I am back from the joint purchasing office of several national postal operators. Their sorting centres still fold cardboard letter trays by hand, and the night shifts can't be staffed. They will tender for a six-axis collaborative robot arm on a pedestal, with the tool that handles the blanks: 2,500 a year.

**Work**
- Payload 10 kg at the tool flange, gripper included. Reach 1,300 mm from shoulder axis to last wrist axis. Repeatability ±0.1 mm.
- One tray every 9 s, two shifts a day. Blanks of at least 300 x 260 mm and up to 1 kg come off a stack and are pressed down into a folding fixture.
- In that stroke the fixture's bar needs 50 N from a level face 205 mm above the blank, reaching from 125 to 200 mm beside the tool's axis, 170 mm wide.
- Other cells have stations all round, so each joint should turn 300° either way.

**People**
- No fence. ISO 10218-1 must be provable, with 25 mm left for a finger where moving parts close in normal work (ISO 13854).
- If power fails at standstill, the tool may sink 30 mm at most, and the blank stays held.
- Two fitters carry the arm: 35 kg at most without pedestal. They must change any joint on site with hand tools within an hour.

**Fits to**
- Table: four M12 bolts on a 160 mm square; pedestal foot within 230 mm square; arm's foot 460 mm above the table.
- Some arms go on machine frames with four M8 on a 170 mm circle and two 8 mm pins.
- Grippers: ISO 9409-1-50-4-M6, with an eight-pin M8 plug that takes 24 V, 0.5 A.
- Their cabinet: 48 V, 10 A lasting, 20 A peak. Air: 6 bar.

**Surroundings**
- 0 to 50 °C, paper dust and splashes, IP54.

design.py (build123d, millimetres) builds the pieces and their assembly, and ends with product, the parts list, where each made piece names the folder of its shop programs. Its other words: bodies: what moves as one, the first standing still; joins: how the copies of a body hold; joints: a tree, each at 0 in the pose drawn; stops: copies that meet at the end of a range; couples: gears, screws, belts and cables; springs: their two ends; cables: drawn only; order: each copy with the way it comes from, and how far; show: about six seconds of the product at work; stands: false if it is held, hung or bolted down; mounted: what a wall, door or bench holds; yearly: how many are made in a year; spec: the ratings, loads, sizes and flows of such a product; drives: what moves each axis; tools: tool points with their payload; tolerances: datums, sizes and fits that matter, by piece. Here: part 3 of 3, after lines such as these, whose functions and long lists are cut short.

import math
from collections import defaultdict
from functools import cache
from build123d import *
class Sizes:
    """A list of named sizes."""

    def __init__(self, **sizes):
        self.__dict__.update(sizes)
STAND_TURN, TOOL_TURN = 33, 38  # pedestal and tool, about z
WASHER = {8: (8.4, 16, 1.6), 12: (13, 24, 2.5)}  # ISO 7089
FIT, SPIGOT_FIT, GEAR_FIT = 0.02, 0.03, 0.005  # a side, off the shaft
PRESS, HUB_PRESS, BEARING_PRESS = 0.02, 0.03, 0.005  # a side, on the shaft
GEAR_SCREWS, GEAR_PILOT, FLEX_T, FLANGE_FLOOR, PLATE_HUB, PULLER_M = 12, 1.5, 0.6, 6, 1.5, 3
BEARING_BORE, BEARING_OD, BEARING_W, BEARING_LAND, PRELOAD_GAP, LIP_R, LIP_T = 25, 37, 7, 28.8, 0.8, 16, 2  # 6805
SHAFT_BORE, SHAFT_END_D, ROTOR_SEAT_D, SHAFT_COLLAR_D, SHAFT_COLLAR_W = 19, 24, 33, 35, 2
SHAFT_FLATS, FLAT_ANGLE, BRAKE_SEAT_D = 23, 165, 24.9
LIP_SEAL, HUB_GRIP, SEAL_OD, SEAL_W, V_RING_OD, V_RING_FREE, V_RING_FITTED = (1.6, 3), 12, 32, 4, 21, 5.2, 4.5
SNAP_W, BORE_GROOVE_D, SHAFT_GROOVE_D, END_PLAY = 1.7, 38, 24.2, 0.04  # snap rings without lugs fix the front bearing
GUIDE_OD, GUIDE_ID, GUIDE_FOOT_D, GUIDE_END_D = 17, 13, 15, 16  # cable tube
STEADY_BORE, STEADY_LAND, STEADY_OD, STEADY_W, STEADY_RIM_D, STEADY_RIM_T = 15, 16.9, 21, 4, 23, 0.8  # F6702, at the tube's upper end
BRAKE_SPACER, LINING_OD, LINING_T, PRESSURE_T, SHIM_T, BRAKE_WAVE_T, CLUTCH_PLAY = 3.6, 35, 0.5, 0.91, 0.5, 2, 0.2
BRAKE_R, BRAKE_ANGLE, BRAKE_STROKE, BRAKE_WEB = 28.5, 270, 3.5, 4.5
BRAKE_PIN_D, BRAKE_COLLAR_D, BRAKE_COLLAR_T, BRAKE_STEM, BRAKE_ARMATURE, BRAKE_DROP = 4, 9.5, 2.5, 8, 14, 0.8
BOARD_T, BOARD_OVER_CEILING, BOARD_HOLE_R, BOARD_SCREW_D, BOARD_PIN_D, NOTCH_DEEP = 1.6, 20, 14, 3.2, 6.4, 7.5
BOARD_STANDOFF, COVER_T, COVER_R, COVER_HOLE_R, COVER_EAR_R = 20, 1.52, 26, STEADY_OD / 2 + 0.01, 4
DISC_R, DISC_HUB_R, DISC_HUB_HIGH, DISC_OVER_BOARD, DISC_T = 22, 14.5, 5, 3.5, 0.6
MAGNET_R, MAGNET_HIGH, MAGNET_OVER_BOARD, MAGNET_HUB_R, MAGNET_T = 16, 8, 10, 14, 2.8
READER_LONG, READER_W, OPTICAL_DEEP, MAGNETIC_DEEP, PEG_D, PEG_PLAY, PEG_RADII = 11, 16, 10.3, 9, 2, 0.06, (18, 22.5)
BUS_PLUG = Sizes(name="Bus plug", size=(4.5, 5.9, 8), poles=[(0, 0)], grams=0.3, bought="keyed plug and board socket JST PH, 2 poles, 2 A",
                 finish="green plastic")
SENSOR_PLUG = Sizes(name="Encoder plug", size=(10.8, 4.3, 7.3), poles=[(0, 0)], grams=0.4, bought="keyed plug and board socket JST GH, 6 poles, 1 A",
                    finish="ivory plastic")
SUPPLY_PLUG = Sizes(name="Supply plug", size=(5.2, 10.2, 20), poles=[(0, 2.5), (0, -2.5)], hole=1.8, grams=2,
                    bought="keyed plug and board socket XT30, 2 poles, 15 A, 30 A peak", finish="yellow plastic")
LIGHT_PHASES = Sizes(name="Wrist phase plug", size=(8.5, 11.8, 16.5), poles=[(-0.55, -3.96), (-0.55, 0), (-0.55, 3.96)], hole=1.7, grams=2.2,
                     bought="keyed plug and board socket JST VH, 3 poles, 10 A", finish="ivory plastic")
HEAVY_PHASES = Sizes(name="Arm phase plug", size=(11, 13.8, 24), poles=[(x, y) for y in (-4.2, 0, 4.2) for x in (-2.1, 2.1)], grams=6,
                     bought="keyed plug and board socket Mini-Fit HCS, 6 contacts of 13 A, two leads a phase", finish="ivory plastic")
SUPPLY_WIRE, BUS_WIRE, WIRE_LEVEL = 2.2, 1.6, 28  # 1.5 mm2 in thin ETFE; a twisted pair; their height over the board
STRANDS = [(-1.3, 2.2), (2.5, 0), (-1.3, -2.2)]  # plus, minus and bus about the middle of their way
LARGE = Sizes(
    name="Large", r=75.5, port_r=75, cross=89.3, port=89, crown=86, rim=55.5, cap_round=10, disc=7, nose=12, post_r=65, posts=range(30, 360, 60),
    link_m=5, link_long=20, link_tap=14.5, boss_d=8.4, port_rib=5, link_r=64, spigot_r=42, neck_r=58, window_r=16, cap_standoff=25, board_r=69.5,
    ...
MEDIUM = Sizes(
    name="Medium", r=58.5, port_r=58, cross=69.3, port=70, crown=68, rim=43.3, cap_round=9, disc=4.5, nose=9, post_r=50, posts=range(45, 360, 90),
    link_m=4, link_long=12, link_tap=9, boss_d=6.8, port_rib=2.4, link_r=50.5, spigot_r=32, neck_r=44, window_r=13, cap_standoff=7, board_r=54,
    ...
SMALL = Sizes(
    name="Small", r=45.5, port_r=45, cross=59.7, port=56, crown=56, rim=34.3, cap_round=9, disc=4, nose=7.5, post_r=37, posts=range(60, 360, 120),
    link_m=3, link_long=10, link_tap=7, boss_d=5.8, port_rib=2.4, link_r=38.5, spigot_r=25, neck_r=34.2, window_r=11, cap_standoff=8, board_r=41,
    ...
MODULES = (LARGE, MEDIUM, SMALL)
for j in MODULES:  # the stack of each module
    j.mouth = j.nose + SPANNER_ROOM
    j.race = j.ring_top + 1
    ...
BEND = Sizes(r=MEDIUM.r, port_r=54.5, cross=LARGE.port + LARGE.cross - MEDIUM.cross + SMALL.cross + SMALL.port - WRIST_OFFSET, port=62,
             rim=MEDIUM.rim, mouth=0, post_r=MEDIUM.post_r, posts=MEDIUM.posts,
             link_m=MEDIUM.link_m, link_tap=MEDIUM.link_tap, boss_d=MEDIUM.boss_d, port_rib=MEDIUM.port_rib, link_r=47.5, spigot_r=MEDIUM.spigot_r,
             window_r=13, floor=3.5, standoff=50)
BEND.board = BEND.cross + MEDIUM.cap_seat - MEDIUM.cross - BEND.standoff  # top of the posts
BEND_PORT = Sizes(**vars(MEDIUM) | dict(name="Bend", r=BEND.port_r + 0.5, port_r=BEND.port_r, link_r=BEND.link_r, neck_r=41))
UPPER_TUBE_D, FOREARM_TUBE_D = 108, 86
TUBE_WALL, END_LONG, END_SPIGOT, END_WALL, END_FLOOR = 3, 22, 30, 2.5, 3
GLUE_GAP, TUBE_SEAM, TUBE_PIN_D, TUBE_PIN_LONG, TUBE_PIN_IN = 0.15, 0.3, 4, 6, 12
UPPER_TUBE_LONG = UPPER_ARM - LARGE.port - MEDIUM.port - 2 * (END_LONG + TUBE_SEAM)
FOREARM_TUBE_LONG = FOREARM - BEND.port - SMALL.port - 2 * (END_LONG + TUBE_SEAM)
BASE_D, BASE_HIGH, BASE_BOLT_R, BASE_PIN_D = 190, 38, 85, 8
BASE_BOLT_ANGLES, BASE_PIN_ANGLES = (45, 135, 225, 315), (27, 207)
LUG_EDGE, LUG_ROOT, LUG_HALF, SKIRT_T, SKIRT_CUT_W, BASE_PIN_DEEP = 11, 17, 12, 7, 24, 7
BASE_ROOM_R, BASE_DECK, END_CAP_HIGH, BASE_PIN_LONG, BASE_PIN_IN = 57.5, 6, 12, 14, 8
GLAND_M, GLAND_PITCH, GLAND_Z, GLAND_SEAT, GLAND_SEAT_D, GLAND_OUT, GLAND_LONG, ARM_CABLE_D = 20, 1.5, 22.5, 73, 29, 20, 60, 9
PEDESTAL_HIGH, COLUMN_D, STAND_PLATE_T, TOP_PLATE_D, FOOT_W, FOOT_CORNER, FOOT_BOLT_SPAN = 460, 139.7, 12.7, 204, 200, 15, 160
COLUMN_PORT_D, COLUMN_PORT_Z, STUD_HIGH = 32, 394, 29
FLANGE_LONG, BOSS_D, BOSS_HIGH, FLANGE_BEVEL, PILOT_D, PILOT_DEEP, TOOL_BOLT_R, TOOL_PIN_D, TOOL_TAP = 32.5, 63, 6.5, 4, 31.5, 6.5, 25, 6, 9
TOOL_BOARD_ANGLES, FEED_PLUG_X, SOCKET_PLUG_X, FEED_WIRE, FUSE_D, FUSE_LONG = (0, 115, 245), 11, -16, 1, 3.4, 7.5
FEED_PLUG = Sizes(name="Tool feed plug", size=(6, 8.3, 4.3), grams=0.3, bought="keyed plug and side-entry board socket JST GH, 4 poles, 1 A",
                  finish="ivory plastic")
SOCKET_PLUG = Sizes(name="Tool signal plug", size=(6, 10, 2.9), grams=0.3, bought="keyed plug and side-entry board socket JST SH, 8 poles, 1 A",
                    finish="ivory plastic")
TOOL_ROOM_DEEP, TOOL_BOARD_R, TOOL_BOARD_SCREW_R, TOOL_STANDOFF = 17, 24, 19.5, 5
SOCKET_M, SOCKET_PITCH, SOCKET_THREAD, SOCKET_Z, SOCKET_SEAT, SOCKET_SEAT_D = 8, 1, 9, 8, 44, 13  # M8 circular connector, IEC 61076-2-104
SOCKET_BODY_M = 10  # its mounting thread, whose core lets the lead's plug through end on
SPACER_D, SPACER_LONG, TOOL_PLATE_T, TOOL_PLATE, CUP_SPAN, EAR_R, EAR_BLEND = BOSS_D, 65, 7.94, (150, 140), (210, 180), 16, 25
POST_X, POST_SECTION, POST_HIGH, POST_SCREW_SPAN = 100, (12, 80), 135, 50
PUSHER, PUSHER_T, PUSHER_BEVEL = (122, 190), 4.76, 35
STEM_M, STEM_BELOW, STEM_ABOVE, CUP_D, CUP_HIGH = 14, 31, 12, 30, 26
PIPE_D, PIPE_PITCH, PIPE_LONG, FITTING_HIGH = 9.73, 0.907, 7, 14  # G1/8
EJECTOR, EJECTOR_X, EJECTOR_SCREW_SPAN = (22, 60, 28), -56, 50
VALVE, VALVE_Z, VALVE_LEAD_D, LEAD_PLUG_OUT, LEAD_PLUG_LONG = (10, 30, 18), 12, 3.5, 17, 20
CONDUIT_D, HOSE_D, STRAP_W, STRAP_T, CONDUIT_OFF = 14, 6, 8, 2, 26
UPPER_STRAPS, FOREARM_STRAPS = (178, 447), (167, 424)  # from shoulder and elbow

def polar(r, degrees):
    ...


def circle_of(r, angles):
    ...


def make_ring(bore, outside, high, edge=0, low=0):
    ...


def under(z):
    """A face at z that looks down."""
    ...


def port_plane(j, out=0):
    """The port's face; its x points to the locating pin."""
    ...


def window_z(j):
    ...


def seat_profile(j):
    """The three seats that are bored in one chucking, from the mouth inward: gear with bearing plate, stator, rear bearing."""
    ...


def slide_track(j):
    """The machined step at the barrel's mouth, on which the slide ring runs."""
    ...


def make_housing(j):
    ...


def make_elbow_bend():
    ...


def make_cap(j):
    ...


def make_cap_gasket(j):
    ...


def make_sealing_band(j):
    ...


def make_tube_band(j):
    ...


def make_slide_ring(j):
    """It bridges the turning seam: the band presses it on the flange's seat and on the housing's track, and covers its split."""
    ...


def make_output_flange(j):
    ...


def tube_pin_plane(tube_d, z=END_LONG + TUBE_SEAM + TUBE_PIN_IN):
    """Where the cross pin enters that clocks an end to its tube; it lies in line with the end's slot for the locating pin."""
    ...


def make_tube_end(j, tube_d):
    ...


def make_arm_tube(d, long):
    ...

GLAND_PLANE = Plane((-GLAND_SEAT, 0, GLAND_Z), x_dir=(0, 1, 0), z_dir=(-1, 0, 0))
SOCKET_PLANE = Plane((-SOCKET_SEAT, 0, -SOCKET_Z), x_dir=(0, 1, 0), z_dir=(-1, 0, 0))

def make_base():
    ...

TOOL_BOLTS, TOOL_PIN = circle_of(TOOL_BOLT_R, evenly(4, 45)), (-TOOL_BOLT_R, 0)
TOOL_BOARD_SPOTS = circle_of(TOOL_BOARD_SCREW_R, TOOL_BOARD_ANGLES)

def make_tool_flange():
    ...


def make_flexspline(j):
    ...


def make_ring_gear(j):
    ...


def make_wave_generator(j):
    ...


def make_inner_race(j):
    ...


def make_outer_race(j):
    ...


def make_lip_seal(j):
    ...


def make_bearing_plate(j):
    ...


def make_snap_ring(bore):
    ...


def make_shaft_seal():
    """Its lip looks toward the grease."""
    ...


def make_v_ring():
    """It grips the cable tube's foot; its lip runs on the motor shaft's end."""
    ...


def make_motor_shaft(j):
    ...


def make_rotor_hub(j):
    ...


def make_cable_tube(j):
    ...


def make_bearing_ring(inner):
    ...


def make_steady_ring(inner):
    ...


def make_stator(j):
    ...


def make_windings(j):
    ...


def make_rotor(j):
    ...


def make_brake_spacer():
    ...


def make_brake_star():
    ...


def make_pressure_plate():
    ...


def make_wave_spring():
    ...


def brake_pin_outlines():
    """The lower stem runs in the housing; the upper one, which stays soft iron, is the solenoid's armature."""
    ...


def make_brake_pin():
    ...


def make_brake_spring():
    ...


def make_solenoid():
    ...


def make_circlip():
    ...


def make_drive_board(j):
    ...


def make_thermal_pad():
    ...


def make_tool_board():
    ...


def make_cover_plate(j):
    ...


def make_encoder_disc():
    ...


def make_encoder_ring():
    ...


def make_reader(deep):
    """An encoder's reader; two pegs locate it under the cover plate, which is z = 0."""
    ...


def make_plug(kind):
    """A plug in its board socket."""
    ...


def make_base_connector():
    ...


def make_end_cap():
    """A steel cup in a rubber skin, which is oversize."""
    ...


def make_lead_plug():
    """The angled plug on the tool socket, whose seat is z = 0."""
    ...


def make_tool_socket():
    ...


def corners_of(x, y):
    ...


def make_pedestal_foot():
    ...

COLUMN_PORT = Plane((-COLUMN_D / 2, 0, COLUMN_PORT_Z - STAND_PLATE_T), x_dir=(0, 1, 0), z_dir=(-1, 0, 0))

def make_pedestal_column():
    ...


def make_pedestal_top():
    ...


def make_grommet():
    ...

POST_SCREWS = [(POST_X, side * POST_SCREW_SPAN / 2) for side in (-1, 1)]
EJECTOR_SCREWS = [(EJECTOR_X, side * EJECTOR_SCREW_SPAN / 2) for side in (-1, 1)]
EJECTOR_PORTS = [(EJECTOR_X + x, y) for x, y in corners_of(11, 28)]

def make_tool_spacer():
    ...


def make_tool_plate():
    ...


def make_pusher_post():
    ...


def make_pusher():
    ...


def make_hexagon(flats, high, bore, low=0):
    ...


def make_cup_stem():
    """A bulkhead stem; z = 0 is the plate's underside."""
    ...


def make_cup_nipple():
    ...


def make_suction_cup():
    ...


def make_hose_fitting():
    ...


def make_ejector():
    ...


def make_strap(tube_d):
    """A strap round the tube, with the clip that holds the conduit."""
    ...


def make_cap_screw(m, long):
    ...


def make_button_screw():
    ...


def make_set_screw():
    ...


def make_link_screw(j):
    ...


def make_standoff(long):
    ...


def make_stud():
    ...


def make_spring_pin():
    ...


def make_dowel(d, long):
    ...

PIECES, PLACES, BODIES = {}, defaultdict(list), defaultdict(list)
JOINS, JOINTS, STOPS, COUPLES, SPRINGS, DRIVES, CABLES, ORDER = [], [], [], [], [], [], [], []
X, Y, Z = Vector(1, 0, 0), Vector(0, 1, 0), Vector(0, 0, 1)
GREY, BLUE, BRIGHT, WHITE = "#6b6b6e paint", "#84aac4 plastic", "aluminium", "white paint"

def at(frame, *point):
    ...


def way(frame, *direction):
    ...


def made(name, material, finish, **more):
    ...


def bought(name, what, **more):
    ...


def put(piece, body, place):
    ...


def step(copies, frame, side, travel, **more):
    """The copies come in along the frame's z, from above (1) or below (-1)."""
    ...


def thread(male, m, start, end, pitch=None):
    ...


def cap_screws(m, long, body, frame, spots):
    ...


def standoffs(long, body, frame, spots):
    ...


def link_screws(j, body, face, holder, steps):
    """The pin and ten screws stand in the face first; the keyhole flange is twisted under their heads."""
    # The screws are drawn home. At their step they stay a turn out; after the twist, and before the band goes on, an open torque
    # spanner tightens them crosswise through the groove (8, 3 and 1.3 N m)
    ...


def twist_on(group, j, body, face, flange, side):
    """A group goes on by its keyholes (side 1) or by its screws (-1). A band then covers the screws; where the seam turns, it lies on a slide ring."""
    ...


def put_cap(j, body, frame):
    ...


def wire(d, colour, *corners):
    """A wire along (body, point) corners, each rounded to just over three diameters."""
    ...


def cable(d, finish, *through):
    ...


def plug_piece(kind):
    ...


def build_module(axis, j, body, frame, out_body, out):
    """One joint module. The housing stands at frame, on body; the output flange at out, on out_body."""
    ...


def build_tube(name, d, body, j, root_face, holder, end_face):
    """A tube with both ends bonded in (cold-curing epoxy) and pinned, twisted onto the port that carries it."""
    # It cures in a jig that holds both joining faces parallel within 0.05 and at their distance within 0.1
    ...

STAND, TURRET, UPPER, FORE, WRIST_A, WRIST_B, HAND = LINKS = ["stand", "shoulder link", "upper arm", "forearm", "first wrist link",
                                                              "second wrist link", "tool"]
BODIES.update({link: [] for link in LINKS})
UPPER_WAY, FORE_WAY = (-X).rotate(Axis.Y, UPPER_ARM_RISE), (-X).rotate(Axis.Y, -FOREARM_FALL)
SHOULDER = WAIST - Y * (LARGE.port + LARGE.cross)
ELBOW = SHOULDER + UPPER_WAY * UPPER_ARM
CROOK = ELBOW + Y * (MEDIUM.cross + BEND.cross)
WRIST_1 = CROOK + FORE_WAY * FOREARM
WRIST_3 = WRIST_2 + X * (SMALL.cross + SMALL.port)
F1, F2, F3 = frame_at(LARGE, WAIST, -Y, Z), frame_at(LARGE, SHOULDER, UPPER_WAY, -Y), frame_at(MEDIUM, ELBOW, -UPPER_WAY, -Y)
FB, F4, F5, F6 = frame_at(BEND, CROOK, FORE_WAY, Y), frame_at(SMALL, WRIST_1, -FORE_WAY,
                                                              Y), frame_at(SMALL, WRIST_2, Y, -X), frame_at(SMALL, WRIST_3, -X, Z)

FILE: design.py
P1, P2, P3, PB, P4, P5, P6 = (f * Location(port_plane(j))
                              for f, j in zip((F1, F2, F3, FB, F4, F5, F6), (LARGE, LARGE, MEDIUM, BEND, SMALL, SMALL, SMALL)))
FLOOR = Pos(0, 0, 0) * Rot(0, 0, STAND_TURN)
FOOT = FLOOR * Pos(0, 0, PEDESTAL_HIGH)
BASE_FACE, BEND_FACE, GLAND = FOOT * Pos(0, 0, BASE_HIGH), FB * Location(under(0).rotated((0, 0, 180))), FOOT * Location(GLAND_PLANE)
FLANGE = Pos(F6.position) * Rot(0, 0, TOOL_TURN + 180)
SPACER = FLANGE * Pos(0, 0, -FLANGE_LONG - SPACER_LONG)
TOOL = SPACER * Rot(0, 0, 180)  # the tool plate's upper face


def build_stand():
    foot = put(made("Pedestal foot", "mild steel S235", WHITE), STAND, FLOOR)
    column = put(made("Pedestal column", "mild steel S235", WHITE), STAND, FLOOR * Pos(0, 0, STAND_PLATE_T))
    top = put(made("Pedestal top", "mild steel S235", WHITE), STAND, FOOT * Pos(0, 0, -STAND_PLATE_T))
    port = FLOOR * Pos(0, 0, STAND_PLATE_T) * Location(COLUMN_PORT)
    grommet = put(bought("Grommet", "rubber cable bush, hole 32, bore 28, for a wall to 6", material="rubber", finish="black rubber", grams=4), STAND,
                  port)
    anchors, washers, nuts = ([put(piece, STAND, FLOOR * Pos(*p, z)) for p in corners_of(FOOT_BOLT_SPAN, FOOT_BOLT_SPAN)]
                              for piece, z in ((bought("Table stud", f"ROD M12x{STUD_HIGH}"), STUD_HIGH),
                                               (bought("Foot washer", "ISO7089 M12"), STAND_PLATE_T),
                                               (bought("Foot nut, thread lock", "ISO4032 M12"), STAND_PLATE_T + WASHER[12][2])))
    dowels = [put(bought("Base dowel", f"ISO2338 {BASE_PIN_D}x{BASE_PIN_LONG}"), STAND, FOOT * Pos(*p, -BASE_PIN_IN))
              for p in circle_of(BASE_BOLT_R, BASE_PIN_ANGLES)]
    base = put(made("Base", "aluminium 6061-T6", BRIGHT), STAND, FOOT)
    # The end cap has a steel core under its rubber
    lid = put(bought("Base end cap", f"rubber-coated bore end cap {2 * BASE_ROOM_R:g} x {END_CAP_HIGH}", material="rubber NBR", finish="black rubber",
                     grams=95), STAND, FOOT * Pos(0, 0, 0.2))
    skirt, bolts = FOOT * Pos(0, 0, SKIRT_T), circle_of(BASE_BOLT_R, BASE_BOLT_ANGLES)
    gland = put(bought("Base connector", "swivel elbow cable connector M20 x 1.5, 48 V 20 A, bus pair and earth, IP67", material="zinc",
                       finish="#55565a paint", grams=90,
                       threads=[thread(True, GLAND_M, (0, 0, 0), (0, 0, -10), GLAND_PITCH)]), STAND, GLAND)
    JOINS.extend([[column, foot, "weld"], [top, column, "weld"]])  # MAG fillet welds
    JOINS.extend([[grommet, column, "snap"], [lid, base, "press"], *([pin, top, "press"] for pin in dowels)])  # dowels: m6 in blind H7 holes
    ORDER.extend([{"put": [foot]}, step(column, FLOOR, 1, 20), step(top, FLOOR, 1, 20), step(anchors, FLOOR, 1, 40),
                  *({"put": [washer], "path": [way(FLOOR, 0, 0, 25), way(FLOOR, *p, 0)]}
                    for washer, p in zip(washers, corners_of(FOOT_BOLT_SPAN, FOOT_BOLT_SPAN))),
                  step(nuts, FLOOR, 1, 30),
                  step(grommet, port, 1, 20), step(dowels, FLOOR, 1, 20),
                  {"group": "base", "steps": [{"put": [base]}, step(lid, FLOOR, -1, 20)]}, step("@base", FLOOR, 1, 20),
                  step([put(bought("Base washer", "ISO7089 M8"), STAND, skirt * Pos(*p)) for p in bolts], FLOOR, 1, 40),
                  step(cap_screws(8, 20, STAND, skirt * Pos(0, 0, WASHER[8][2]), bolts), FLOOR, 1, 60), step(gland, GLAND, 1, 30)])
    return base, [foot, *anchors]


def build_tool_flange():
    flange = put(made("Tool flange", "aluminium 6061-T6", BRIGHT), HAND, FLANGE)
    floor = FLANGE * Pos(0, 0, -TOOL_ROOM_DEEP)
    board, face = put(made("Tool board", "FR4", "green"), HAND, floor * Pos(0, 0, TOOL_STANDOFF)), floor * Pos(0, 0, TOOL_STANDOFF + BOARD_T)
    plugs = [put(plug_piece(kind), HAND, face * Pos(x, 0, 0)) for kind, x in ((FEED_PLUG, FEED_PLUG_X), (SOCKET_PLUG, SOCKET_PLUG_X))]
    screws = [put(bought("Board screw, thread lock", "ISO4762 M3x5"), HAND, face * Pos(*p)) for p in TOOL_BOARD_SPOTS]
    side = FLANGE * Location(SOCKET_PLANE)
    socket = put(bought("Tool socket", "circular connector M8 A, 8 pins, panel, front mount M10 x 1, 30 V, 1.5 A", material="brass", finish="nickel",
                        grams=9, threads=[thread(True, SOCKET_BODY_M, (0, 0, 0), (0, 0, 2 - SOCKET_THREAD), SOCKET_PITCH),
                                          thread(True, SOCKET_M, (0, 0, 3), (0, 0, 10), SOCKET_PITCH)]), HAND, side)
    JOINS.extend([plug, board, "solder"] for plug in plugs)
    ORDER.append({"group": "tool board", "steps": [{"put": [board]}, step(plugs, FLANGE, 1, 20)]})
    steps = [{"put": [flange]}, step(socket, side, 1, 20), step(standoffs(TOOL_STANDOFF, HAND, floor, TOOL_BOARD_SPOTS), FLANGE, 1, 30),
             step("@tool board", FLANGE, 1, 30), step(screws, FLANGE, 1, 30)]
    wire(2.5, "grey", (HAND, at(face, SOCKET_PLUG_X - SOCKET_PLUG.size[0] / 2, 0, 2.2)), (HAND, at(side, 0, 0, 2 - SOCKET_THREAD)))
    to_port = [[(HAND, at(face, FEED_PLUG_X - FEED_PLUG.size[0] / 2, y, 2.2)), (HAND, at(face, x, y, 2.2))] for x, y in STRANDS]
    return Sizes(steps=steps, housing=flange, to_port=to_port)


def build_arm(base):
    """Works outward from the base; then lays plus, minus and bus from board to board, and closes the caps."""
    link_screws(LARGE, STAND, BASE_FACE, base, ORDER)
    m1 = build_module("base", LARGE, TURRET, F1, STAND, BASE_FACE)
    ORDER.append({"group": "base joint", "steps": m1.steps})
    twist_on("base joint", LARGE, STAND, BASE_FACE, m1.flange, 1)

    link_screws(LARGE, TURRET, P1, m1.housing, ORDER)
    m2 = build_module("shoulder", LARGE, UPPER, F2, TURRET, P1)
    ORDER.append({"group": "shoulder joint", "steps": m2.steps})
    twist_on("shoulder joint", LARGE, TURRET, P1, m2.flange, 1)

    def hang_on(group, module, j, body, port, flange):
        link_screws(j, body, port, module.housing, module.steps)
        ORDER.append({"group": group, "steps": module.steps})
        twist_on(group, j, body, port, flange, -1)
        return module

    end = build_tube("Upper arm", UPPER_TUBE_D, UPPER, LARGE, P2, m2.housing, P3)
    m3 = hang_on("elbow joint", build_module("elbow", MEDIUM, UPPER, F3, FORE, BEND_FACE), MEDIUM, UPPER, P3, end)

    bend = put(made("Elbow bend", "aluminium A380", GREY), FORE, FB)
    posts = standoffs(BEND.standoff, FORE, FB * Pos(0, 0, BEND.board), circle_of(BEND.post_r, BEND.posts))
    hang_on("bend", Sizes(housing=bend, steps=[{"put": [bend]}, step(posts, FB, 1, 50)]), MEDIUM, FORE, BEND_FACE, m3.flange)
    end = build_tube("Forearm", FOREARM_TUBE_D, FORE, BEND_PORT, PB, bend, P4)

    m4 = hang_on("wrist 1 joint", build_module("wrist 1", SMALL, FORE, F4, WRIST_A, P5), SMALL, FORE, P4, end)
    m5 = hang_on("wrist 2 joint", build_module("wrist 2", SMALL, WRIST_A, F5, WRIST_B, P6), SMALL, WRIST_A, P5, m4.flange)
    m6 = hang_on("wrist 3 joint", build_module("wrist 3", SMALL, WRIST_B, F6, HAND, FLANGE), SMALL, WRIST_B, P6, m5.flange)
    m7 = hang_on("tool flange", build_tool_flange(), SMALL, HAND, FLANGE, m6.flange)

    # The tool's thin feed begins at a fuse, soldered into the plus contact of its plug
    contact, _, crest, foot = (Vector(*p) for _, p in m6.to_tube[0])
    fuse = put(bought("Tool feed fuse", "axial subminiature fuse 1 A, 125 V, in shrink sleeve", material="ceramic", finish="black plastic", grams=0.2),
               WRIST_B, Pos(contact))
    JOINS.append([fuse, m6.plugs["tube supply"], "solder"])
    ORDER.append(step(fuse, F6, 1, 20))
    level = contact.Z + FUSE_LONG + 3.3 * FEED_WIRE
    m6.to_tube[0] = [(WRIST_B, p) for p in (contact + Z * FUSE_LONG, (contact.X, contact.Y, level), (crest.X, crest.Y, level), foot)]

    for k, (colour, (x, y)) in enumerate(zip(("red", "black", "white"), STRANDS)):
        thick, fine = (SUPPLY_WIRE, FEED_WIRE) if k < 2 else (BUS_WIRE, BUS_WIRE)

        def on(body, face, z):
            return body, at(face, x, y, z)

        inlet = (STAND, at(FOOT, 10 - GLAND_SEAT, y, GLAND_Z - x)), on(STAND, FOOT, GLAND_Z - x)
        crook = on(FORE, BEND_FACE, -window_z(BEND) + 6 - x), (FORE, at(FB, BEND.port + 20, y, window_z(BEND) - 6 + x))
        wire(thick, colour, *inlet, on(STAND, BASE_FACE, 20), *m1.to_tube[k][::-1])
        wire(thick, colour, *m1.to_port[k], on(TURRET, P1, 20), *m2.to_tube[k][::-1])
        wire(thick, colour, *m2.to_port[k], *m3.to_port[k][::-1])
        wire(thick, colour, *m3.to_tube[k], on(FORE, BEND_FACE, 15), *crook, on(FORE, P4, 60), *m4.to_port[k][::-1])
        wire(thick, colour, *m4.to_tube[k], on(WRIST_A, P5, 12), *m5.to_port[k][::-1])
        wire(thick, colour, *m5.to_tube[k], on(WRIST_B, P6, 12), *m6.to_port[k][::-1])
        wire(fine, colour, *m6.to_tube[k], on(HAND, FLANGE, 12), *m7.to_port[k][::-1])
    for j, body, frame in ((LARGE, TURRET, F1), (LARGE, UPPER, F2), (MEDIUM, UPPER, F3), (MEDIUM, FORE, FB * Pos(0, 0, BEND.cross - MEDIUM.cross)),
                           (SMALL, FORE, F4), (SMALL, WRIST_A, F5), (SMALL, WRIST_B, F6)):
        put_cap(j, body, frame)

def build_suction_tool():
    below = TOOL * Location(under(-TOOL_PLATE_T))
    spacer = put(made("Tool spacer", "aluminium 6061-T6", BRIGHT), HAND, SPACER)
    dowel = put(bought("Tool dowel", f"ISO2338 {TOOL_PIN_D}x12"), HAND, SPACER * Pos(*TOOL_PIN, SPACER_LONG - TOOL_PIN_D))
    plate = put(made("Tool plate", "aluminium 6061-T6", BRIGHT), HAND, TOOL * Pos(0, 0, -TOOL_PLATE_T))
    post = put(made("Pusher post", "aluminium 6061-T6", "#dcdcda paint"), HAND, TOOL * Pos(POST_X, 0, 0))
    pusher = put(made("Pusher", "aluminium 5052-H32", "#e0a800 paint"), HAND, TOOL * Pos(0, 0, POST_HIGH))
    ejector = put(bought("Vacuum ejector", "vacuum ejector, 6 bar, with supply valve 24 V 1 W, open at rest, silencer and five push-in ports for 6 mm hose",
                         material="acetal (POM)", finish="black plastic", grams=85), HAND, TOOL)
    side = FLANGE * Location(SOCKET_PLANE)
    plug = put(bought("Valve plug", "moulded cable socket M8 A, 8 contacts, angled, with coupling nut, 30 V, 1.5 A", material="PA6",
                      finish="black plastic", grams=6,
                      threads=[thread(False, SOCKET_M, (0, 0, 4), (0, 0, 10), SOCKET_PITCH)]), HAND, side)  # only its nut turns
    seats = [TOOL * Pos(*p, -TOOL_PLATE_T) for p in corners_of(*CUP_SPAN)]
    top, cup = TOOL_PLATE_T + STEM_ABOVE, "cardboard suction cup 30 mm, one fold, G1/8 male, 24 N"

    def pipe(male, start, end):
        return thread(male, PIPE_D, (0, 0, start), (0, 0, end), PIPE_PITCH)

    def four(piece, z):
        return [put(piece, HAND, seat * Pos(0, 0, z)) for seat in seats]

    stems = four(bought("Cup stem", "bulkhead stem M14 x 1.5, G1/8 female at both ends", material="brass", finish="brass", grams=70,
                        threads=[thread(True, STEM_M, (0, 0, 0), (0, 0, top), 1.5), pipe(False, top, top - PIPE_LONG - 2),
                                 pipe(False, -STEM_BELOW, PIPE_LONG + 2 - STEM_BELOW)]), 0)
    nuts = four(bought("Stem nut, thread lock", "thin hexagon nut M14 x 1.5", material="steel", finish="zinc steel", grams=14,
                       threads=[thread(False, STEM_M, (0, 0, 0), (0, 0, 7), 1.5)]), TOOL_PLATE_T)
    fittings = four(bought("Hose fitting", "push-in fitting G1/8, 6 mm tube, with sealing ring", material="brass", finish="nickel", grams=9,
                           threads=[pipe(True, 0, -PIPE_LONG)]), top)
    nipples = four(bought("Cup nipple", cup, material="brass", finish="nickel", grams=12.5, threads=[pipe(True, 0, PIPE_LONG)]), -STEM_BELOW)
    cups = four(bought("Suction cup", cup, material="silicone rubber", finish="#1f3f9e rubber", grams=3.6), -STEM_BELOW - 5)
    JOINS.append([dowel, spacer, "press"])
    ORDER.extend([
        {"group": "suction tool", "steps": [
            {"put": [plate]}, step(stems, TOOL, -1, 30), step(nuts, TOOL, 1, 30), step(fittings, TOOL, 1, 20),
            *(step([a, b], TOOL, -1, 20) for a, b in zip(nipples, cups)),
            step(ejector, TOOL, 1, 20), step(cap_screws(4, 35, HAND, TOOL * Pos(0, 0, EJECTOR[2]), EJECTOR_SCREWS), TOOL, 1, 50),
            step(post, TOOL, 1, 20), step(cap_screws(6, 20, HAND, below, POST_SCREWS), TOOL, -1, 30), step(spacer, TOOL, 1, 20),
            step(dowel, TOOL, 1, 20)]},
        step("@suction tool", TOOL, -1, 15), step(cap_screws(6, 80, HAND, below, TOOL_BOLTS), TOOL, -1, 82), step(plug, side, 1, 12),
        step(pusher, TOOL, 1, 20), step(cap_screws(6, 20, HAND, TOOL * Pos(0, 0, POST_HIGH + PUSHER_T), POST_SCREWS), TOOL, 1, 30)])
    drop, valve, lane = SOCKET_SEAT + LEAD_PLUG_OUT, EJECTOR_X + (EJECTOR[0] + VALVE[0]) / 2, SPACER_D / 2 + 10
    wire(VALVE_LEAD_D, "black", (HAND, at(side, 0, LEAD_PLUG_LONG, LEAD_PLUG_OUT)),
         *((HAND, at(TOOL, *p, VALVE_Z)) for p in ((drop, 0), (drop - lane, lane), (valve, lane), (valve, VALVE[1] / 2))))
    for (x, y), (u, v) in zip(corners_of(*CUP_SPAN), EJECTOR_PORTS):
        crest = ((x + u) / 2 - 12 * (x > 0), (y + v) / 2 + math.copysign(14, y) * (x > 0), 66)
        cable(HOSE_D, "#2f62b5 plastic", (HAND, at(TOOL, u, v, EJECTOR[2] + 5), Z), (HAND, at(TOOL, *crest), way(TOOL, x - u, y - v, 0)),
              (HAND, at(TOOL, x, y, STEM_ABOVE + FITTING_HIGH), -Z))


def build_tool_line():
    """The air hose in its conduit, strapped to both tubes with a loop at each group of joints, and the arm's cable."""
    eyes = []
    for name, body, start, along, d, spots in (("Upper arm", UPPER, SHOULDER, UPPER_WAY, UPPER_TUBE_D, UPPER_STRAPS),
                                               ("Forearm", FORE, CROOK, FORE_WAY, FOREARM_TUBE_D, FOREARM_STRAPS)):
        piece = bought(f"{name} strap", f"tube strap with conduit clip, for {d} mm tube and {CONDUIT_D} mm conduit", material="TPU",
                       finish="black rubber", grams=16)
        for spot in spots:
            place = Location(Plane(start + along * spot, x_dir=Y.cross(along), z_dir=along))
            strap = put(piece, body, place)
            JOINS.append([strap, f"{name} tube-1", "clamp"])
            ORDER.append({"put": [strap], "in_place": "wound"})
            eyes.append((body, at(place, d / 2 + CONDUIT_OFF, 0, 0), along))

    def riser(y, x):
        out = way(FLOOR, -1, 0, 0)
        return [(STAND, at(FLOOR, x, y, 8), Z), (STAND, at(FLOOR, x, y, COLUMN_PORT_Z - 58 - x), Z), (STAND, at(FLOOR, -58, y, COLUMN_PORT_Z), out),
                (STAND, at(FLOOR, -COLUMN_D / 2 - 4, y, COLUMN_PORT_Z), out)]

    mouth = (HAND, at(TOOL, -100, 4, 70), way(TOOL, 1, -0.3, 0.15))
    cable(CONDUIT_D, "black rubber", *riser(-5, 10),
          (STAND, (-82, -110, 376), (0.1, -1, -0.35)), (STAND, (-20, -184, 351), (1, -0.25, -0.05)), (TURRET, (106, -178, 418), (0.42, 0, 1)),
          (UPPER, SHOULDER + Vector(124, 0, -30), (-0.15, 0, 1)),
          (UPPER, SHOULDER + Vector(10, 0, 104), (-1, 0, 0.33)), *eyes[:2],
          (UPPER, ELBOW + Vector(105, 20, 96), (-0.66, 0.2, 0.74)), (UPPER, ELBOW + Vector(-12, 62, 163), (-1, 0.35, 0)),
          (FORE, ELBOW + Vector(-114, 112, 72), (-0.1, 0.2, -1)), *eyes[2:],
          (FORE, WRIST_1 + Vector(-86, -12, 74), (-0.7, -0.2, -0.68)), (FORE, WRIST_1 + Vector(-168, -76, -34), (-0.12, -0.55, -0.82)),
          (HAND, WRIST_3 + Vector(-208, -38, -99), (0.9, -0.35, -0.15)), mouth)
    cable(HOSE_D, "black rubber", mouth, (HAND, at(TOOL, EJECTOR_X, 0, EJECTOR[2] + 5), -Z))
    cable(ARM_CABLE_D, "#9a9894 rubber", *riser(8, -15), (STAND, at(FLOOR, -112, 56, 408), way(FLOOR, -0.1, 1, 0.5)),
          (STAND, at(FLOOR, -102, 93, 452), way(FLOOR, 0.35, 0, 1)),
          (STAND, at(GLAND, GLAND_LONG, 0, GLAND_OUT), way(GLAND, -1, 0, 0)))


BASE_COPY, MOUNTED = build_stand()
build_arm(BASE_COPY)
build_suction_tool()
build_tool_line()


def copies(name, piece):
    return [place * piece for place in PLACES[name]]


if __name__ == "__main__":
    assembly = Compound(children=[
        *copies("Pedestal foot", make_pedestal_foot()),  # Pedestal foot
        *copies("Pedestal column", make_pedestal_column()),  # Pedestal column
        *copies("Pedestal top", make_pedestal_top()),  # Pedestal top
        *copies("Grommet", make_grommet()),  # Grommet
        *copies("Table stud", make_stud()),  # Table stud
        *copies("Foot washer", make_ring(*WASHER[12])),  # Foot washer
        *copies("Base washer", make_ring(*WASHER[8])),  # Base washer
        *copies("Base end cap", make_end_cap()),  # Base end cap
        *copies("Foot nut, thread lock", make_hexagon(18, 10.8, 12)),  # Foot nut, thread lock
        *copies("Base dowel", make_dowel(BASE_PIN_D, BASE_PIN_LONG)),  # Base dowel
        *copies("Base", make_base()),  # Base
        *copies("Base connector", make_base_connector()),  # Base connector
        *copies("Large housing", make_housing(LARGE)),  # Large housing
        *copies("Large cap", make_cap(LARGE)),  # Large cap
        *copies("Large cap gasket", make_cap_gasket(LARGE)),  # Large cap gasket
        *copies("Large sealing band", make_sealing_band(LARGE)),  # Large sealing band
        *copies("Large slide ring", make_slide_ring(LARGE)),  # Large slide ring
        *copies("Large output flange", make_output_flange(LARGE)),  # Large output flange
        *copies("Large cable tube", make_cable_tube(LARGE)),  # Large cable tube
        *copies("Large flexspline", make_flexspline(LARGE)),  # Large flexspline
        *copies("Large ring gear", make_ring_gear(LARGE)),  # Large ring gear
        *copies("Large wave generator", make_wave_generator(LARGE)),  # Large wave generator
        *copies("Large output bearing outer ring", make_outer_race(LARGE)),  # Large output bearing outer ring
        *copies("Large output bearing inner ring", make_inner_race(LARGE)),  # Large output bearing inner ring
        *copies("Large lip seal", make_lip_seal(LARGE)),  # Large lip seal
        *copies("Large bearing plate", make_bearing_plate(LARGE)),  # Large bearing plate
        *copies("Large hollow shaft", make_motor_shaft(LARGE)),  # Large hollow shaft
        *copies("Large rotor hub", make_rotor_hub(LARGE)),  # Large rotor hub
        *copies("Large motor stator", make_stator(LARGE)),  # Large motor stator
        *copies("Large motor windings", make_windings(LARGE)),  # Large motor windings
        *copies("Large motor rotor", make_rotor(LARGE)),  # Large motor rotor
        *copies("Large drive board", make_drive_board(LARGE)),  # Large drive board
        *copies("Large cover plate", make_cover_plate(LARGE)),  # Large cover plate
        *copies("Large tube band", make_tube_band(LARGE)),  # Large tube band
        *copies("Large brake wave spring", make_wave_spring()),  # Large brake wave spring
        *copies("Medium housing", make_housing(MEDIUM)),  # Medium housing
        *copies("Medium cap", make_cap(MEDIUM)),  # Medium cap
        *copies("Medium cap gasket", make_cap_gasket(MEDIUM)),  # Medium cap gasket
        *copies("Medium sealing band", make_sealing_band(MEDIUM)),  # Medium sealing band
        *copies("Medium slide ring", make_slide_ring(MEDIUM)),  # Medium slide ring
        *copies("Medium output flange", make_output_flange(MEDIUM)),  # Medium output flange
        *copies("Medium cable tube", make_cable_tube(MEDIUM)),  # Medium cable tube
        *copies("Medium flexspline", make_flexspline(MEDIUM)),  # Medium flexspline
        *copies("Medium ring gear", make_ring_gear(MEDIUM)),  # Medium ring gear
        *copies("Medium wave generator", make_wave_generator(MEDIUM)),  # Medium wave generator
        *copies("Medium output bearing outer ring", make_outer_race(MEDIUM)),  # Medium output bearing outer ring
        *copies("Medium output bearing inner ring", make_inner_race(MEDIUM)),  # Medium output bearing inner ring
        *copies("Medium lip seal", make_lip_seal(MEDIUM)),  # Medium lip seal
        *copies("Medium bearing plate", make_bearing_plate(MEDIUM)),  # Medium bearing plate
        *copies("Medium hollow shaft", make_motor_shaft(MEDIUM)),  # Medium hollow shaft
        *copies("Medium rotor hub", make_rotor_hub(MEDIUM)),  # Medium rotor hub
        *copies("Medium motor stator", make_stator(MEDIUM)),  # Medium motor stator
        *copies("Medium motor windings", make_windings(MEDIUM)),  # Medium motor windings
        *copies("Medium motor rotor", make_rotor(MEDIUM)),  # Medium motor rotor
        *copies("Medium drive board", make_drive_board(MEDIUM)),  # Medium drive board
        *copies("Medium cover plate", make_cover_plate(MEDIUM)),  # Medium cover plate
        *copies("Medium tube band", make_tube_band(MEDIUM)),  # Medium tube band
        *copies("Medium brake wave spring", make_wave_spring()),  # Medium brake wave spring
        *copies("Small housing", make_housing(SMALL)),  # Small housing
        *copies("Small cap", make_cap(SMALL)),  # Small cap
        *copies("Small cap gasket", make_cap_gasket(SMALL)),  # Small cap gasket
        *copies("Small sealing band", make_sealing_band(SMALL)),  # Small sealing band
        *copies("Small slide ring", make_slide_ring(SMALL)),  # Small slide ring
        *copies("Small output flange", make_output_flange(SMALL)),  # Small output flange
        *copies("Small cable tube", make_cable_tube(SMALL)),  # Small cable tube
        *copies("Small flexspline", make_flexspline(SMALL)),  # Small flexspline
        *copies("Small ring gear", make_ring_gear(SMALL)),  # Small ring gear
        *copies("Small wave generator", make_wave_generator(SMALL)),  # Small wave generator
        *copies("Small output bearing outer ring", make_outer_race(SMALL)),  # Small output bearing outer ring
        *copies("Small output bearing inner ring", make_inner_race(SMALL)),  # Small output bearing inner ring
        *copies("Small lip seal", make_lip_seal(SMALL)),  # Small lip seal
        *copies("Small bearing plate", make_bearing_plate(SMALL)),  # Small bearing plate
        *copies("Small hollow shaft", make_motor_shaft(SMALL)),  # Small hollow shaft
        *copies("Small motor stator", make_stator(SMALL)),  # Small motor stator
        *copies("Small motor windings", make_windings(SMALL)),  # Small motor windings
        *copies("Small motor rotor", make_rotor(SMALL)),  # Small motor rotor
        *copies("Small drive board", make_drive_board(SMALL)),  # Small drive board
        *copies("Small cover plate", make_cover_plate(SMALL)),  # Small cover plate
        *copies("Small tube band", make_tube_band(SMALL)),  # Small tube band
        *copies("Small brake wave spring", make_wave_spring()),  # Small brake wave spring
        *copies("Shaft bearing inner ring", make_bearing_ring(inner=True)),  # Shaft bearing inner ring
        *copies("Shaft bearing outer ring", make_bearing_ring(inner=False)),  # Shaft bearing outer ring
        *copies("Bearing wave washer", make_ring(31, 36.2, PRELOAD_GAP)),  # Bearing wave washer
        *copies("Bearing bore snap ring", make_snap_ring(BORE_GROOVE_D - 2 * SNAP_W)),  # Bearing bore snap ring
        *copies("Bearing shaft snap ring", make_snap_ring(SHAFT_GROOVE_D)),  # Bearing shaft snap ring
        *copies("Motor shaft seal", make_shaft_seal()),  # Motor shaft seal
        *copies("Cable tube seal", make_v_ring()),  # Cable tube seal
        *copies("Encoder bearing inner ring", make_steady_ring(inner=True)),  # Encoder bearing inner ring
        *copies("Encoder bearing outer ring", make_steady_ring(inner=False)),  # Encoder bearing outer ring
        *copies("Thermal pad", make_thermal_pad()),  # Thermal pad
        *copies("Brake spacer", make_brake_spacer()),  # Brake spacer
        *copies("Brake friction washer", make_ring(BEARING_BORE + 0.2, LINING_OD, LINING_T)),  # Brake friction washer
        *copies("Brake star", make_brake_star()),  # Brake star
        *copies("Brake pressure plate", make_pressure_plate()),  # Brake pressure plate
        *copies("Brake shim", make_ring(BEARING_BORE, LINING_OD, SHIM_T)),  # Brake shim
        *copies("Brake circlip", make_circlip()),  # Brake circlip
        *copies("Brake pin", make_brake_pin()),  # Brake pin
        *copies("Brake spring", make_brake_spring()),  # Brake spring
        *copies("Brake solenoid", make_solenoid()),  # Brake solenoid
        *copies("Motor encoder disc", make_encoder_disc()),  # Motor encoder disc
        *copies("Motor encoder reader", make_reader(OPTICAL_DEEP)),  # Motor encoder reader
        *copies("Output encoder ring", make_encoder_ring()),  # Output encoder ring
        *copies("Output encoder reader", make_reader(MAGNETIC_DEEP)),  # Output encoder reader
        *copies("Bus plug", make_plug(BUS_PLUG)),  # Bus plug
        *copies("Encoder plug", make_plug(SENSOR_PLUG)),  # Encoder plug
        *copies("Supply plug", make_plug(SUPPLY_PLUG)),  # Supply plug
        *copies("Wrist phase plug", make_plug(LIGHT_PHASES)),  # Wrist phase plug
        *copies("Arm phase plug", make_plug(HEAVY_PHASES)),  # Arm phase plug
        *copies("Upper arm root", make_tube_end(LARGE, UPPER_TUBE_D)),  # Upper arm root
        *copies("Upper arm tube", make_arm_tube(UPPER_TUBE_D, UPPER_TUBE_LONG)),  # Upper arm tube
        *copies("Upper arm end", make_tube_end(MEDIUM, UPPER_TUBE_D)),  # Upper arm end
        *copies("Tube pin", make_dowel(TUBE_PIN_D, TUBE_PIN_LONG)),  # Tube pin
        *copies("Upper arm strap", make_strap(UPPER_TUBE_D)),  # Upper arm strap
        *copies("Elbow bend", make_elbow_bend()),  # Elbow bend
        *copies("Forearm root", make_tube_end(BEND_PORT, FOREARM_TUBE_D)),  # Forearm root
        *copies("Bend tube band", make_tube_band(BEND_PORT)),  # Bend tube band
        *copies("Forearm tube", make_arm_tube(FOREARM_TUBE_D, FOREARM_TUBE_LONG)),  # Forearm tube
        *copies("Forearm end", make_tube_end(SMALL, FOREARM_TUBE_D)),  # Forearm end
        *copies("Forearm strap", make_strap(FOREARM_TUBE_D)),  # Forearm strap
        *copies("Tool flange", make_tool_flange()),  # Tool flange
        *copies("Tool board", make_tool_board()),  # Tool board
        *copies("Tool feed plug", make_plug(FEED_PLUG)),  # Tool feed plug
        *copies("Tool feed fuse", make_dowel(FUSE_D, FUSE_LONG)),  # Tool feed fuse
        *copies("Tool signal plug", make_plug(SOCKET_PLUG)),  # Tool signal plug
        *copies("Tool socket", make_tool_socket()),  # Tool socket
        *copies("Tool spacer", make_tool_spacer()),  # Tool spacer
        *copies("Tool dowel", make_dowel(TOOL_PIN_D, 12)),  # Tool dowel
        *copies("Tool plate", make_tool_plate()),  # Tool plate
        *copies("Pusher post", make_pusher_post()),  # Pusher post
        *copies("Pusher", make_pusher()),  # Pusher
        *copies("Vacuum ejector", make_ejector()),  # Vacuum ejector
        *copies("Valve plug", make_lead_plug()),  # Valve plug
        *copies("Cup stem", make_cup_stem()),  # Cup stem
        *copies("Stem nut, thread lock", make_hexagon(22, 7, STEM_M)),  # Stem nut, thread lock
        *copies("Hose fitting", make_hose_fitting()),  # Hose fitting
        *copies("Cup nipple", make_cup_nipple()),  # Cup nipple
        *copies("Suction cup", make_suction_cup()),  # Suction cup
        *copies("Link screw M5, thread lock", make_link_screw(LARGE)),  # Link screw M5, thread lock
        *copies("Link screw M4, thread lock", make_link_screw(MEDIUM)),  # Link screw M4, thread lock
        *copies("Link screw M3, thread lock", make_link_screw(SMALL)),  # Link screw M3, thread lock
        *copies("Locating pin", make_spring_pin()),  # Locating pin
        *copies("Encoder set screw, thread lock", make_set_screw()),  # Encoder set screw, thread lock
        *copies("Cap screw, thread lock", make_button_screw()),  # Cap screw, thread lock
        *copies("Board screw, thread lock", make_cap_screw(3, 5)),  # Board screw, thread lock
        *copies("Screw M2.5x6, thread lock", make_cap_screw(2.5, 6)),  # Screw M2.5x6, thread lock
        *copies("Screw M3x16, thread lock", make_cap_screw(3, 16)),  # Screw M3x16, thread lock
        *copies("Screw M3x25, thread lock", make_cap_screw(3, 25)),  # Screw M3x25, thread lock
        *copies("Screw M4x20, thread lock", make_cap_screw(4, 20)),  # Screw M4x20, thread lock
        *copies("Screw M4x35, thread lock", make_cap_screw(4, 35)),  # Screw M4x35, thread lock
        *copies("Screw M5x30, thread lock", make_cap_screw(5, 30)),  # Screw M5x30, thread lock
        *copies("Screw M5x40, thread lock", make_cap_screw(5, 40)),  # Screw M5x40, thread lock
        *copies("Screw M6x20, thread lock", make_cap_screw(6, 20)),  # Screw M6x20, thread lock
        *copies("Screw M6x80, thread lock", make_cap_screw(6, 80)),  # Screw M6x80, thread lock
        *copies("Screw M8x20, thread lock", make_cap_screw(8, 20)),  # Screw M8x20, thread lock
        *copies("Standoff M3x20, thread lock", make_standoff(20)),  # Standoff M3x20, thread lock
        *copies("Standoff M3x25, thread lock", make_standoff(25)),  # Standoff M3x25, thread lock
        *copies("Standoff M3x5, thread lock", make_standoff(5)),  # Standoff M3x5, thread lock
        *copies("Standoff M3x50, thread lock", make_standoff(50)),  # Standoff M3x50, thread lock
        *copies("Standoff M3x7, thread lock", make_standoff(7)),  # Standoff M3x7, thread lock
        *copies("Standoff M3x8, thread lock", make_standoff(8)),  # Standoff M3x8, thread lock
    ])

AXES = [drive["joint"] for drive in DRIVES]


def pose(seconds, *angles):
    return {"move": dict(zip(AXES, angles)), "seconds": seconds}


def fit(r, z, size, **more):
    return {"at": [0, r, z], "size": size, **more}


def level(r, z, place, angle=90):
    return {"at": [*polar(r, angle), z], "place": place}


def housing_tolerances(j):
    """The gear's shoulder and bore locate the stator, the rear bearing, the slide ring's track, the brake pin's stop, the board and the port."""
    gear, _, _, stator, _, _, _, bearing, _, _ = (r for r, _ in seat_profile(j))
    return {"general": GENERAL, "datums": [[*polar(j.gear_bolt_r, j.gear_turn + 45), j.web], [0, gear, j.plate]],
            "features": [fit(gear, j.plate, "JS6"), fit(stator, j.stack_top - 5, "H7", position=0.03),
                         fit(bearing, j.ceiling + BEARING_W / 2, "JS6", position=0.02, ra=0.8), fit(slide_track(j)[1][0], j.mouth + 1, "h9", ra=0.8),
                         {"at": [j.port - 2, j.spigot_r, j.cross], "size": "H7"}]}


def tube_end_tolerances(j, tube_d):
    spigot = j.spigot_r - SPIGOT_FIT
    return {"general": GENERAL, "datums": [[*polar(j.spigot_r + 1, 10), 0], [0, spigot, -1]],
            "features": [fit(spigot, -1, "h7"), fit(tube_d / 2 - TUBE_WALL - GLUE_GAP, END_LONG + END_SPIGOT / 2, "h8", position=0.05),
                         {"at": list(tube_pin_plane(tube_d).offset(-TUBE_WALL - 1).origin), **CROSS_PIN}]}


def tube_tolerances(d, long):
    return {"general": GENERAL, "features": [{"at": [d / 2 - 1, 0, z], **CROSS_PIN} for z in (TUBE_PIN_IN, long - TUBE_PIN_IN)]}


GENERAL, PIN_PLACE, CROSS_PIN = "ISO 2768-mK", {"size": "H7", "position": 0.02}, {"size": "H7", "position": 0.1}
TOLERANCES = {
    "Upper arm root": tube_end_tolerances(LARGE, UPPER_TUBE_D), "Upper arm end": tube_end_tolerances(MEDIUM, UPPER_TUBE_D),
    "Forearm root": tube_end_tolerances(BEND_PORT, FOREARM_TUBE_D), "Forearm end": tube_end_tolerances(SMALL, FOREARM_TUBE_D),
    "Upper arm tube": tube_tolerances(UPPER_TUBE_D, UPPER_TUBE_LONG), "Forearm tube": tube_tolerances(FOREARM_TUBE_D, FOREARM_TUBE_LONG),
    "Elbow bend": {"general": GENERAL, "datums": [[0, BEND.spigot_r + 3, 0], [0, BEND.spigot_r, 2]],
                   "features": [fit(BEND.spigot_r, 2, "H7"), {"at": [BEND.port - 2, BEND.spigot_r, BEND.cross], "size": "H7", "position": 0.1}]},
    "Brake spacer": {"general": GENERAL, "features": [fit((BRAKE_SEAT_D + CLUTCH_PLAY) / 2, BRAKE_SPACER / 2, "H10")]},
    "Brake pin": {"general": GENERAL, "features": [fit(brake_pin_outlines()[0][1][0], -BRAKE_STEM / 2, "h7")]},
    "Base": {"general": GENERAL, "datums": [[0, BASE_ROOM_R + 5, 0], [0, LARGE.spigot_r, BASE_HIGH - 2]],
             "features": [fit(LARGE.spigot_r, BASE_HIGH - 2, "H7")]},
    "Tool flange": {"general": GENERAL, "datums": [[0, TOOL_BOLT_R, -FLANGE_LONG], [0, PILOT_D / 2, 3 - FLANGE_LONG]],
                    "features": [fit(PILOT_D / 2, 3 - FLANGE_LONG, "H7"), fit(SMALL.spigot_r, -2, "H7"), fit(BOSS_D / 2, 3 - FLANGE_LONG, "h8"),
                                 {"at": [*TOOL_PIN, 3 - FLANGE_LONG], **PIN_PLACE}]},
    "Tool spacer": {"general": GENERAL, "datums": [[0, TOOL_BOLT_R, SPACER_LONG], [0, PILOT_D / 2 - FIT, SPACER_LONG + 2]],
                    "features": [fit(PILOT_D / 2 - FIT, SPACER_LONG + 2, "h7"), {"at": [*TOOL_PIN, SPACER_LONG - 3], **PIN_PLACE}]}}
for j in MODULES:
    TOLERANCES |= {
        f"{j.name} housing": housing_tolerances(j),
        f"{j.name} output flange": {"general": GENERAL, "datums": [[*polar(j.spigot_r + 1, 10), 0], [0, j.spigot_r - SPIGOT_FIT, -1]],
                                    "features": [fit(j.spigot_r - SPIGOT_FIT, -1, "h7"), fit(j.pilot_r - FIT, j.nose + 0.5, "h7"),
                                                 fit(GUIDE_FOOT_D / 2, j.nose - 2, "JS7")]},
        f"{j.name} bearing plate": {"general": GENERAL, "datums": [[*polar(j.gear_bolt_r, j.gear_turn + 45), j.web], [0, j.gear_r - GEAR_FIT, j.plate + 1]],
                                    "features": [fit(j.gear_r - GEAR_FIT, j.plate + 1, "js6"), fit(SEAL_OD / 2, j.shaft_seal + 2, "H8"),
                                                 fit(BEARING_OD / 2, j.front_bearing + 3, "JS6", position=0.025, ra=0.8),
                                                 level(BEARING_OD / 2 - 1, j.front_bearing, 0.02), level(BORE_GROOVE_D / 2 - 0.2, j.bore_groove, 0.02)]},
        f"{j.name} cover plate": {"general": GENERAL, "features": [fit(COVER_HOLE_R, COVER_T / 2, "H7")]},
        f"{j.name} cable tube": {"general": GENERAL, "datums": [[0, GUIDE_ID / 2 + 0.5, j.nose - FLANGE_FLOOR + 1], [0, STEADY_BORE / 2 - GEAR_FIT, j.cover]],
                                 "features": [fit(GUIDE_FOOT_D / 2 + PRESS, j.nose - 2, "js7", position=0.05), fit(STEADY_BORE / 2 - GEAR_FIT, j.cover, "h6"),
                                              fit(GUIDE_END_D / 2 - GEAR_FIT, j.board_top + MAGNET_OVER_BOARD + 3, "h6", position=0.035)]},
        f"{j.name} hollow shaft": {"general": GENERAL, "datums": [[0, BEARING_BORE / 2 + 1, j.front_bearing + BEARING_W],
                                                                  [0, BEARING_BORE / 2 + BEARING_PRESS, j.front_bearing + 3]],
                                   "features": [fit(SHAFT_END_D / 2 + PRESS, j.wave_top - 3, "js5", position=0.01),
                                                *(fit(BEARING_BORE / 2 + BEARING_PRESS, z + 3, "js5", ra=0.4) for z in (j.front_bearing, j.ceiling)),
                                                fit(ROTOR_SEAT_D / 2 - FIT, j.rotor_low + j.rotor_high - 3, "h7"), fit(BRAKE_SEAT_D / 2, j.star, "h9"),
                                                fit(SHAFT_END_D / 2 - FIT, j.board_top + DISC_OVER_BOARD + 2, "h7"),
                                                level(SHAFT_GROOVE_D / 2 + 0.2, j.shaft_groove, 0.03)]}}
    if j.rotor_bore > ROTOR_SEAT_D:
        TOLERANCES[f"{j.name} hollow shaft"]["features"].append(fit(ROTOR_SEAT_D / 2 + HUB_PRESS, j.rotor_low + HUB_GRIP - 1, "js7"))
        TOLERANCES[f"{j.name} rotor hub"] = {"general": GENERAL, "features": [fit(ROTOR_SEAT_D / 2, HUB_GRIP / 2, "JS7"),
                                                                              fit(j.rotor_bore / 2 - FIT, HUB_GRIP / 2, "h7")]}

product = {
    "name": "Six-axis collaborative robot arm, 10 kg, 1300 mm",
    "yearly": 2500,
    "pieces": PIECES,
    "bodies": dict(BODIES),
    "joins": JOINS,
    # The ranges are the modules' own, which have no stops. The controller keeps the arm off itself and its table; with this tool on,
    # whose pusher stands as high as the wrist, its safety limits keep wrist 3 between -145 and 30: there 25 mm for a finger
    # are left to the housings of wrist 2 and wrist 1
    "joints": sorted(JOINTS, key=lambda joint: joint["name"] not in AXES),
    "stops": STOPS,
    "couples": COUPLES,
    "springs": SPRINGS,
    "drives": DRIVES,
    "tools": [{"on": "Tool flange-1", "at": at(FLANGE, 0, 0, -FLANGE_LONG), "payload_kg": 10}],
    # 48 V, 10 A lasting and 20 A peak: from the control box through the base connector, then red and black from board to board,
    #   1.5 mm2 on plugs of 15 A (30 A peak) as far as wrist 3. Each joint draws through its own fuse of 20, 15 or 8 A: 20, 14 and 5 A
    #   at peak torque and full speed. The tool's feed, 0.35 A, leaves wrist 3 through a fuse of 1 A.
    #   A stop button has the box slow the arm and then open this rail: every drive loses its supply, and every brake pin drops.
    # Brakes: a transistor on each drive board switches the solenoid, which is soldered to it, across 48 V: 1 A to pull, 0.125 A to hold.
    # 12 V, 0.1 A: a step-down converter on each drive board, for the gate drivers and the next converter.
    # 3.3 V, 0.15 A: a second converter on each drive board, for controller, transceiver, current amplifiers and both encoders
    #   (grey leads). On the tool board a regulator gives 15 mA.
    # 24 or 12 V, 0.6 A: a step-down converter on the tool board, for the tool socket (grey lead). One of its outputs switches the
    #   ejector's valve (black lead).
    # Motors: a three-phase bridge on the joint's own board, by blue, green and yellow leads; 25, 17 and 8.5 A at the joint's peak torque.
    #   Base, shoulder and elbow have two leads of 1.3 mm2 and two contacts a phase, the wrists one of 0.75 mm2.
    # Bus: one twisted RS-485 pair (white), from the base connector through all seven boards. Earth runs through the connector's shell.
    # Air, 6 bar: up the pedestal and through the black conduit to the ejector's valve; four blue hoses take its vacuum to the cups.
    #   Without current the valve is open, so a stop keeps the load on the cups. Switched on, it shuts, and the cups let go.
    "cables": CABLES,
    "order": ORDER,
    "show": [
        pose(0.8, 0, -30, 12, -18, 0, 0),  # lift the folded tray out of the fixture
        pose(0.8, -15, -20, -18, -38, 0, 0),  # put it on the chute
        pose(1.4, 70, -32, 28, -4, 0, -80),  # swing to the stack
        pose(0.7, 70, -5, 24, 19, 0, -80),  # take the top blank
        pose(0.9, 70, -30, 24, -25, 30, -80),  # peel it off
        pose(1.2, 0, -30, 12, -18, 0, 0),  # swing back
        pose(0.8, 0, 0, 0, 0, 0, 0),  # press it into the fixture
        {"move": {axis + " brake": BRAKE_STROKE for axis in AXES}, "seconds": 0.3}],  # switch off: the brake pins drop
    "tolerances": TOLERANCES,
    "stands": False,
    "mounted": MOUNTED,
    "spec": {"grams": 28900 + 12400 + 2200, "volts": 48, "watts": 350, "ip": 54, "celsius": [0, 50],
             "mates": [["Tool flange-1", "PCD 50"], ["Base-1", "PCD 170"]],
             "flows": [{"of": "air", "bar": 0.8, "in": at(TOOL, *cup, -TOOL_PLATE_T - STEM_BELOW - 10), "out": at(TOOL, *port, EJECTOR[2]), "bore": 3}
                       for cup, port in zip(corners_of(*CUP_SPAN), EJECTOR_PORTS)]},  # 0.8 bar below the room's air
}
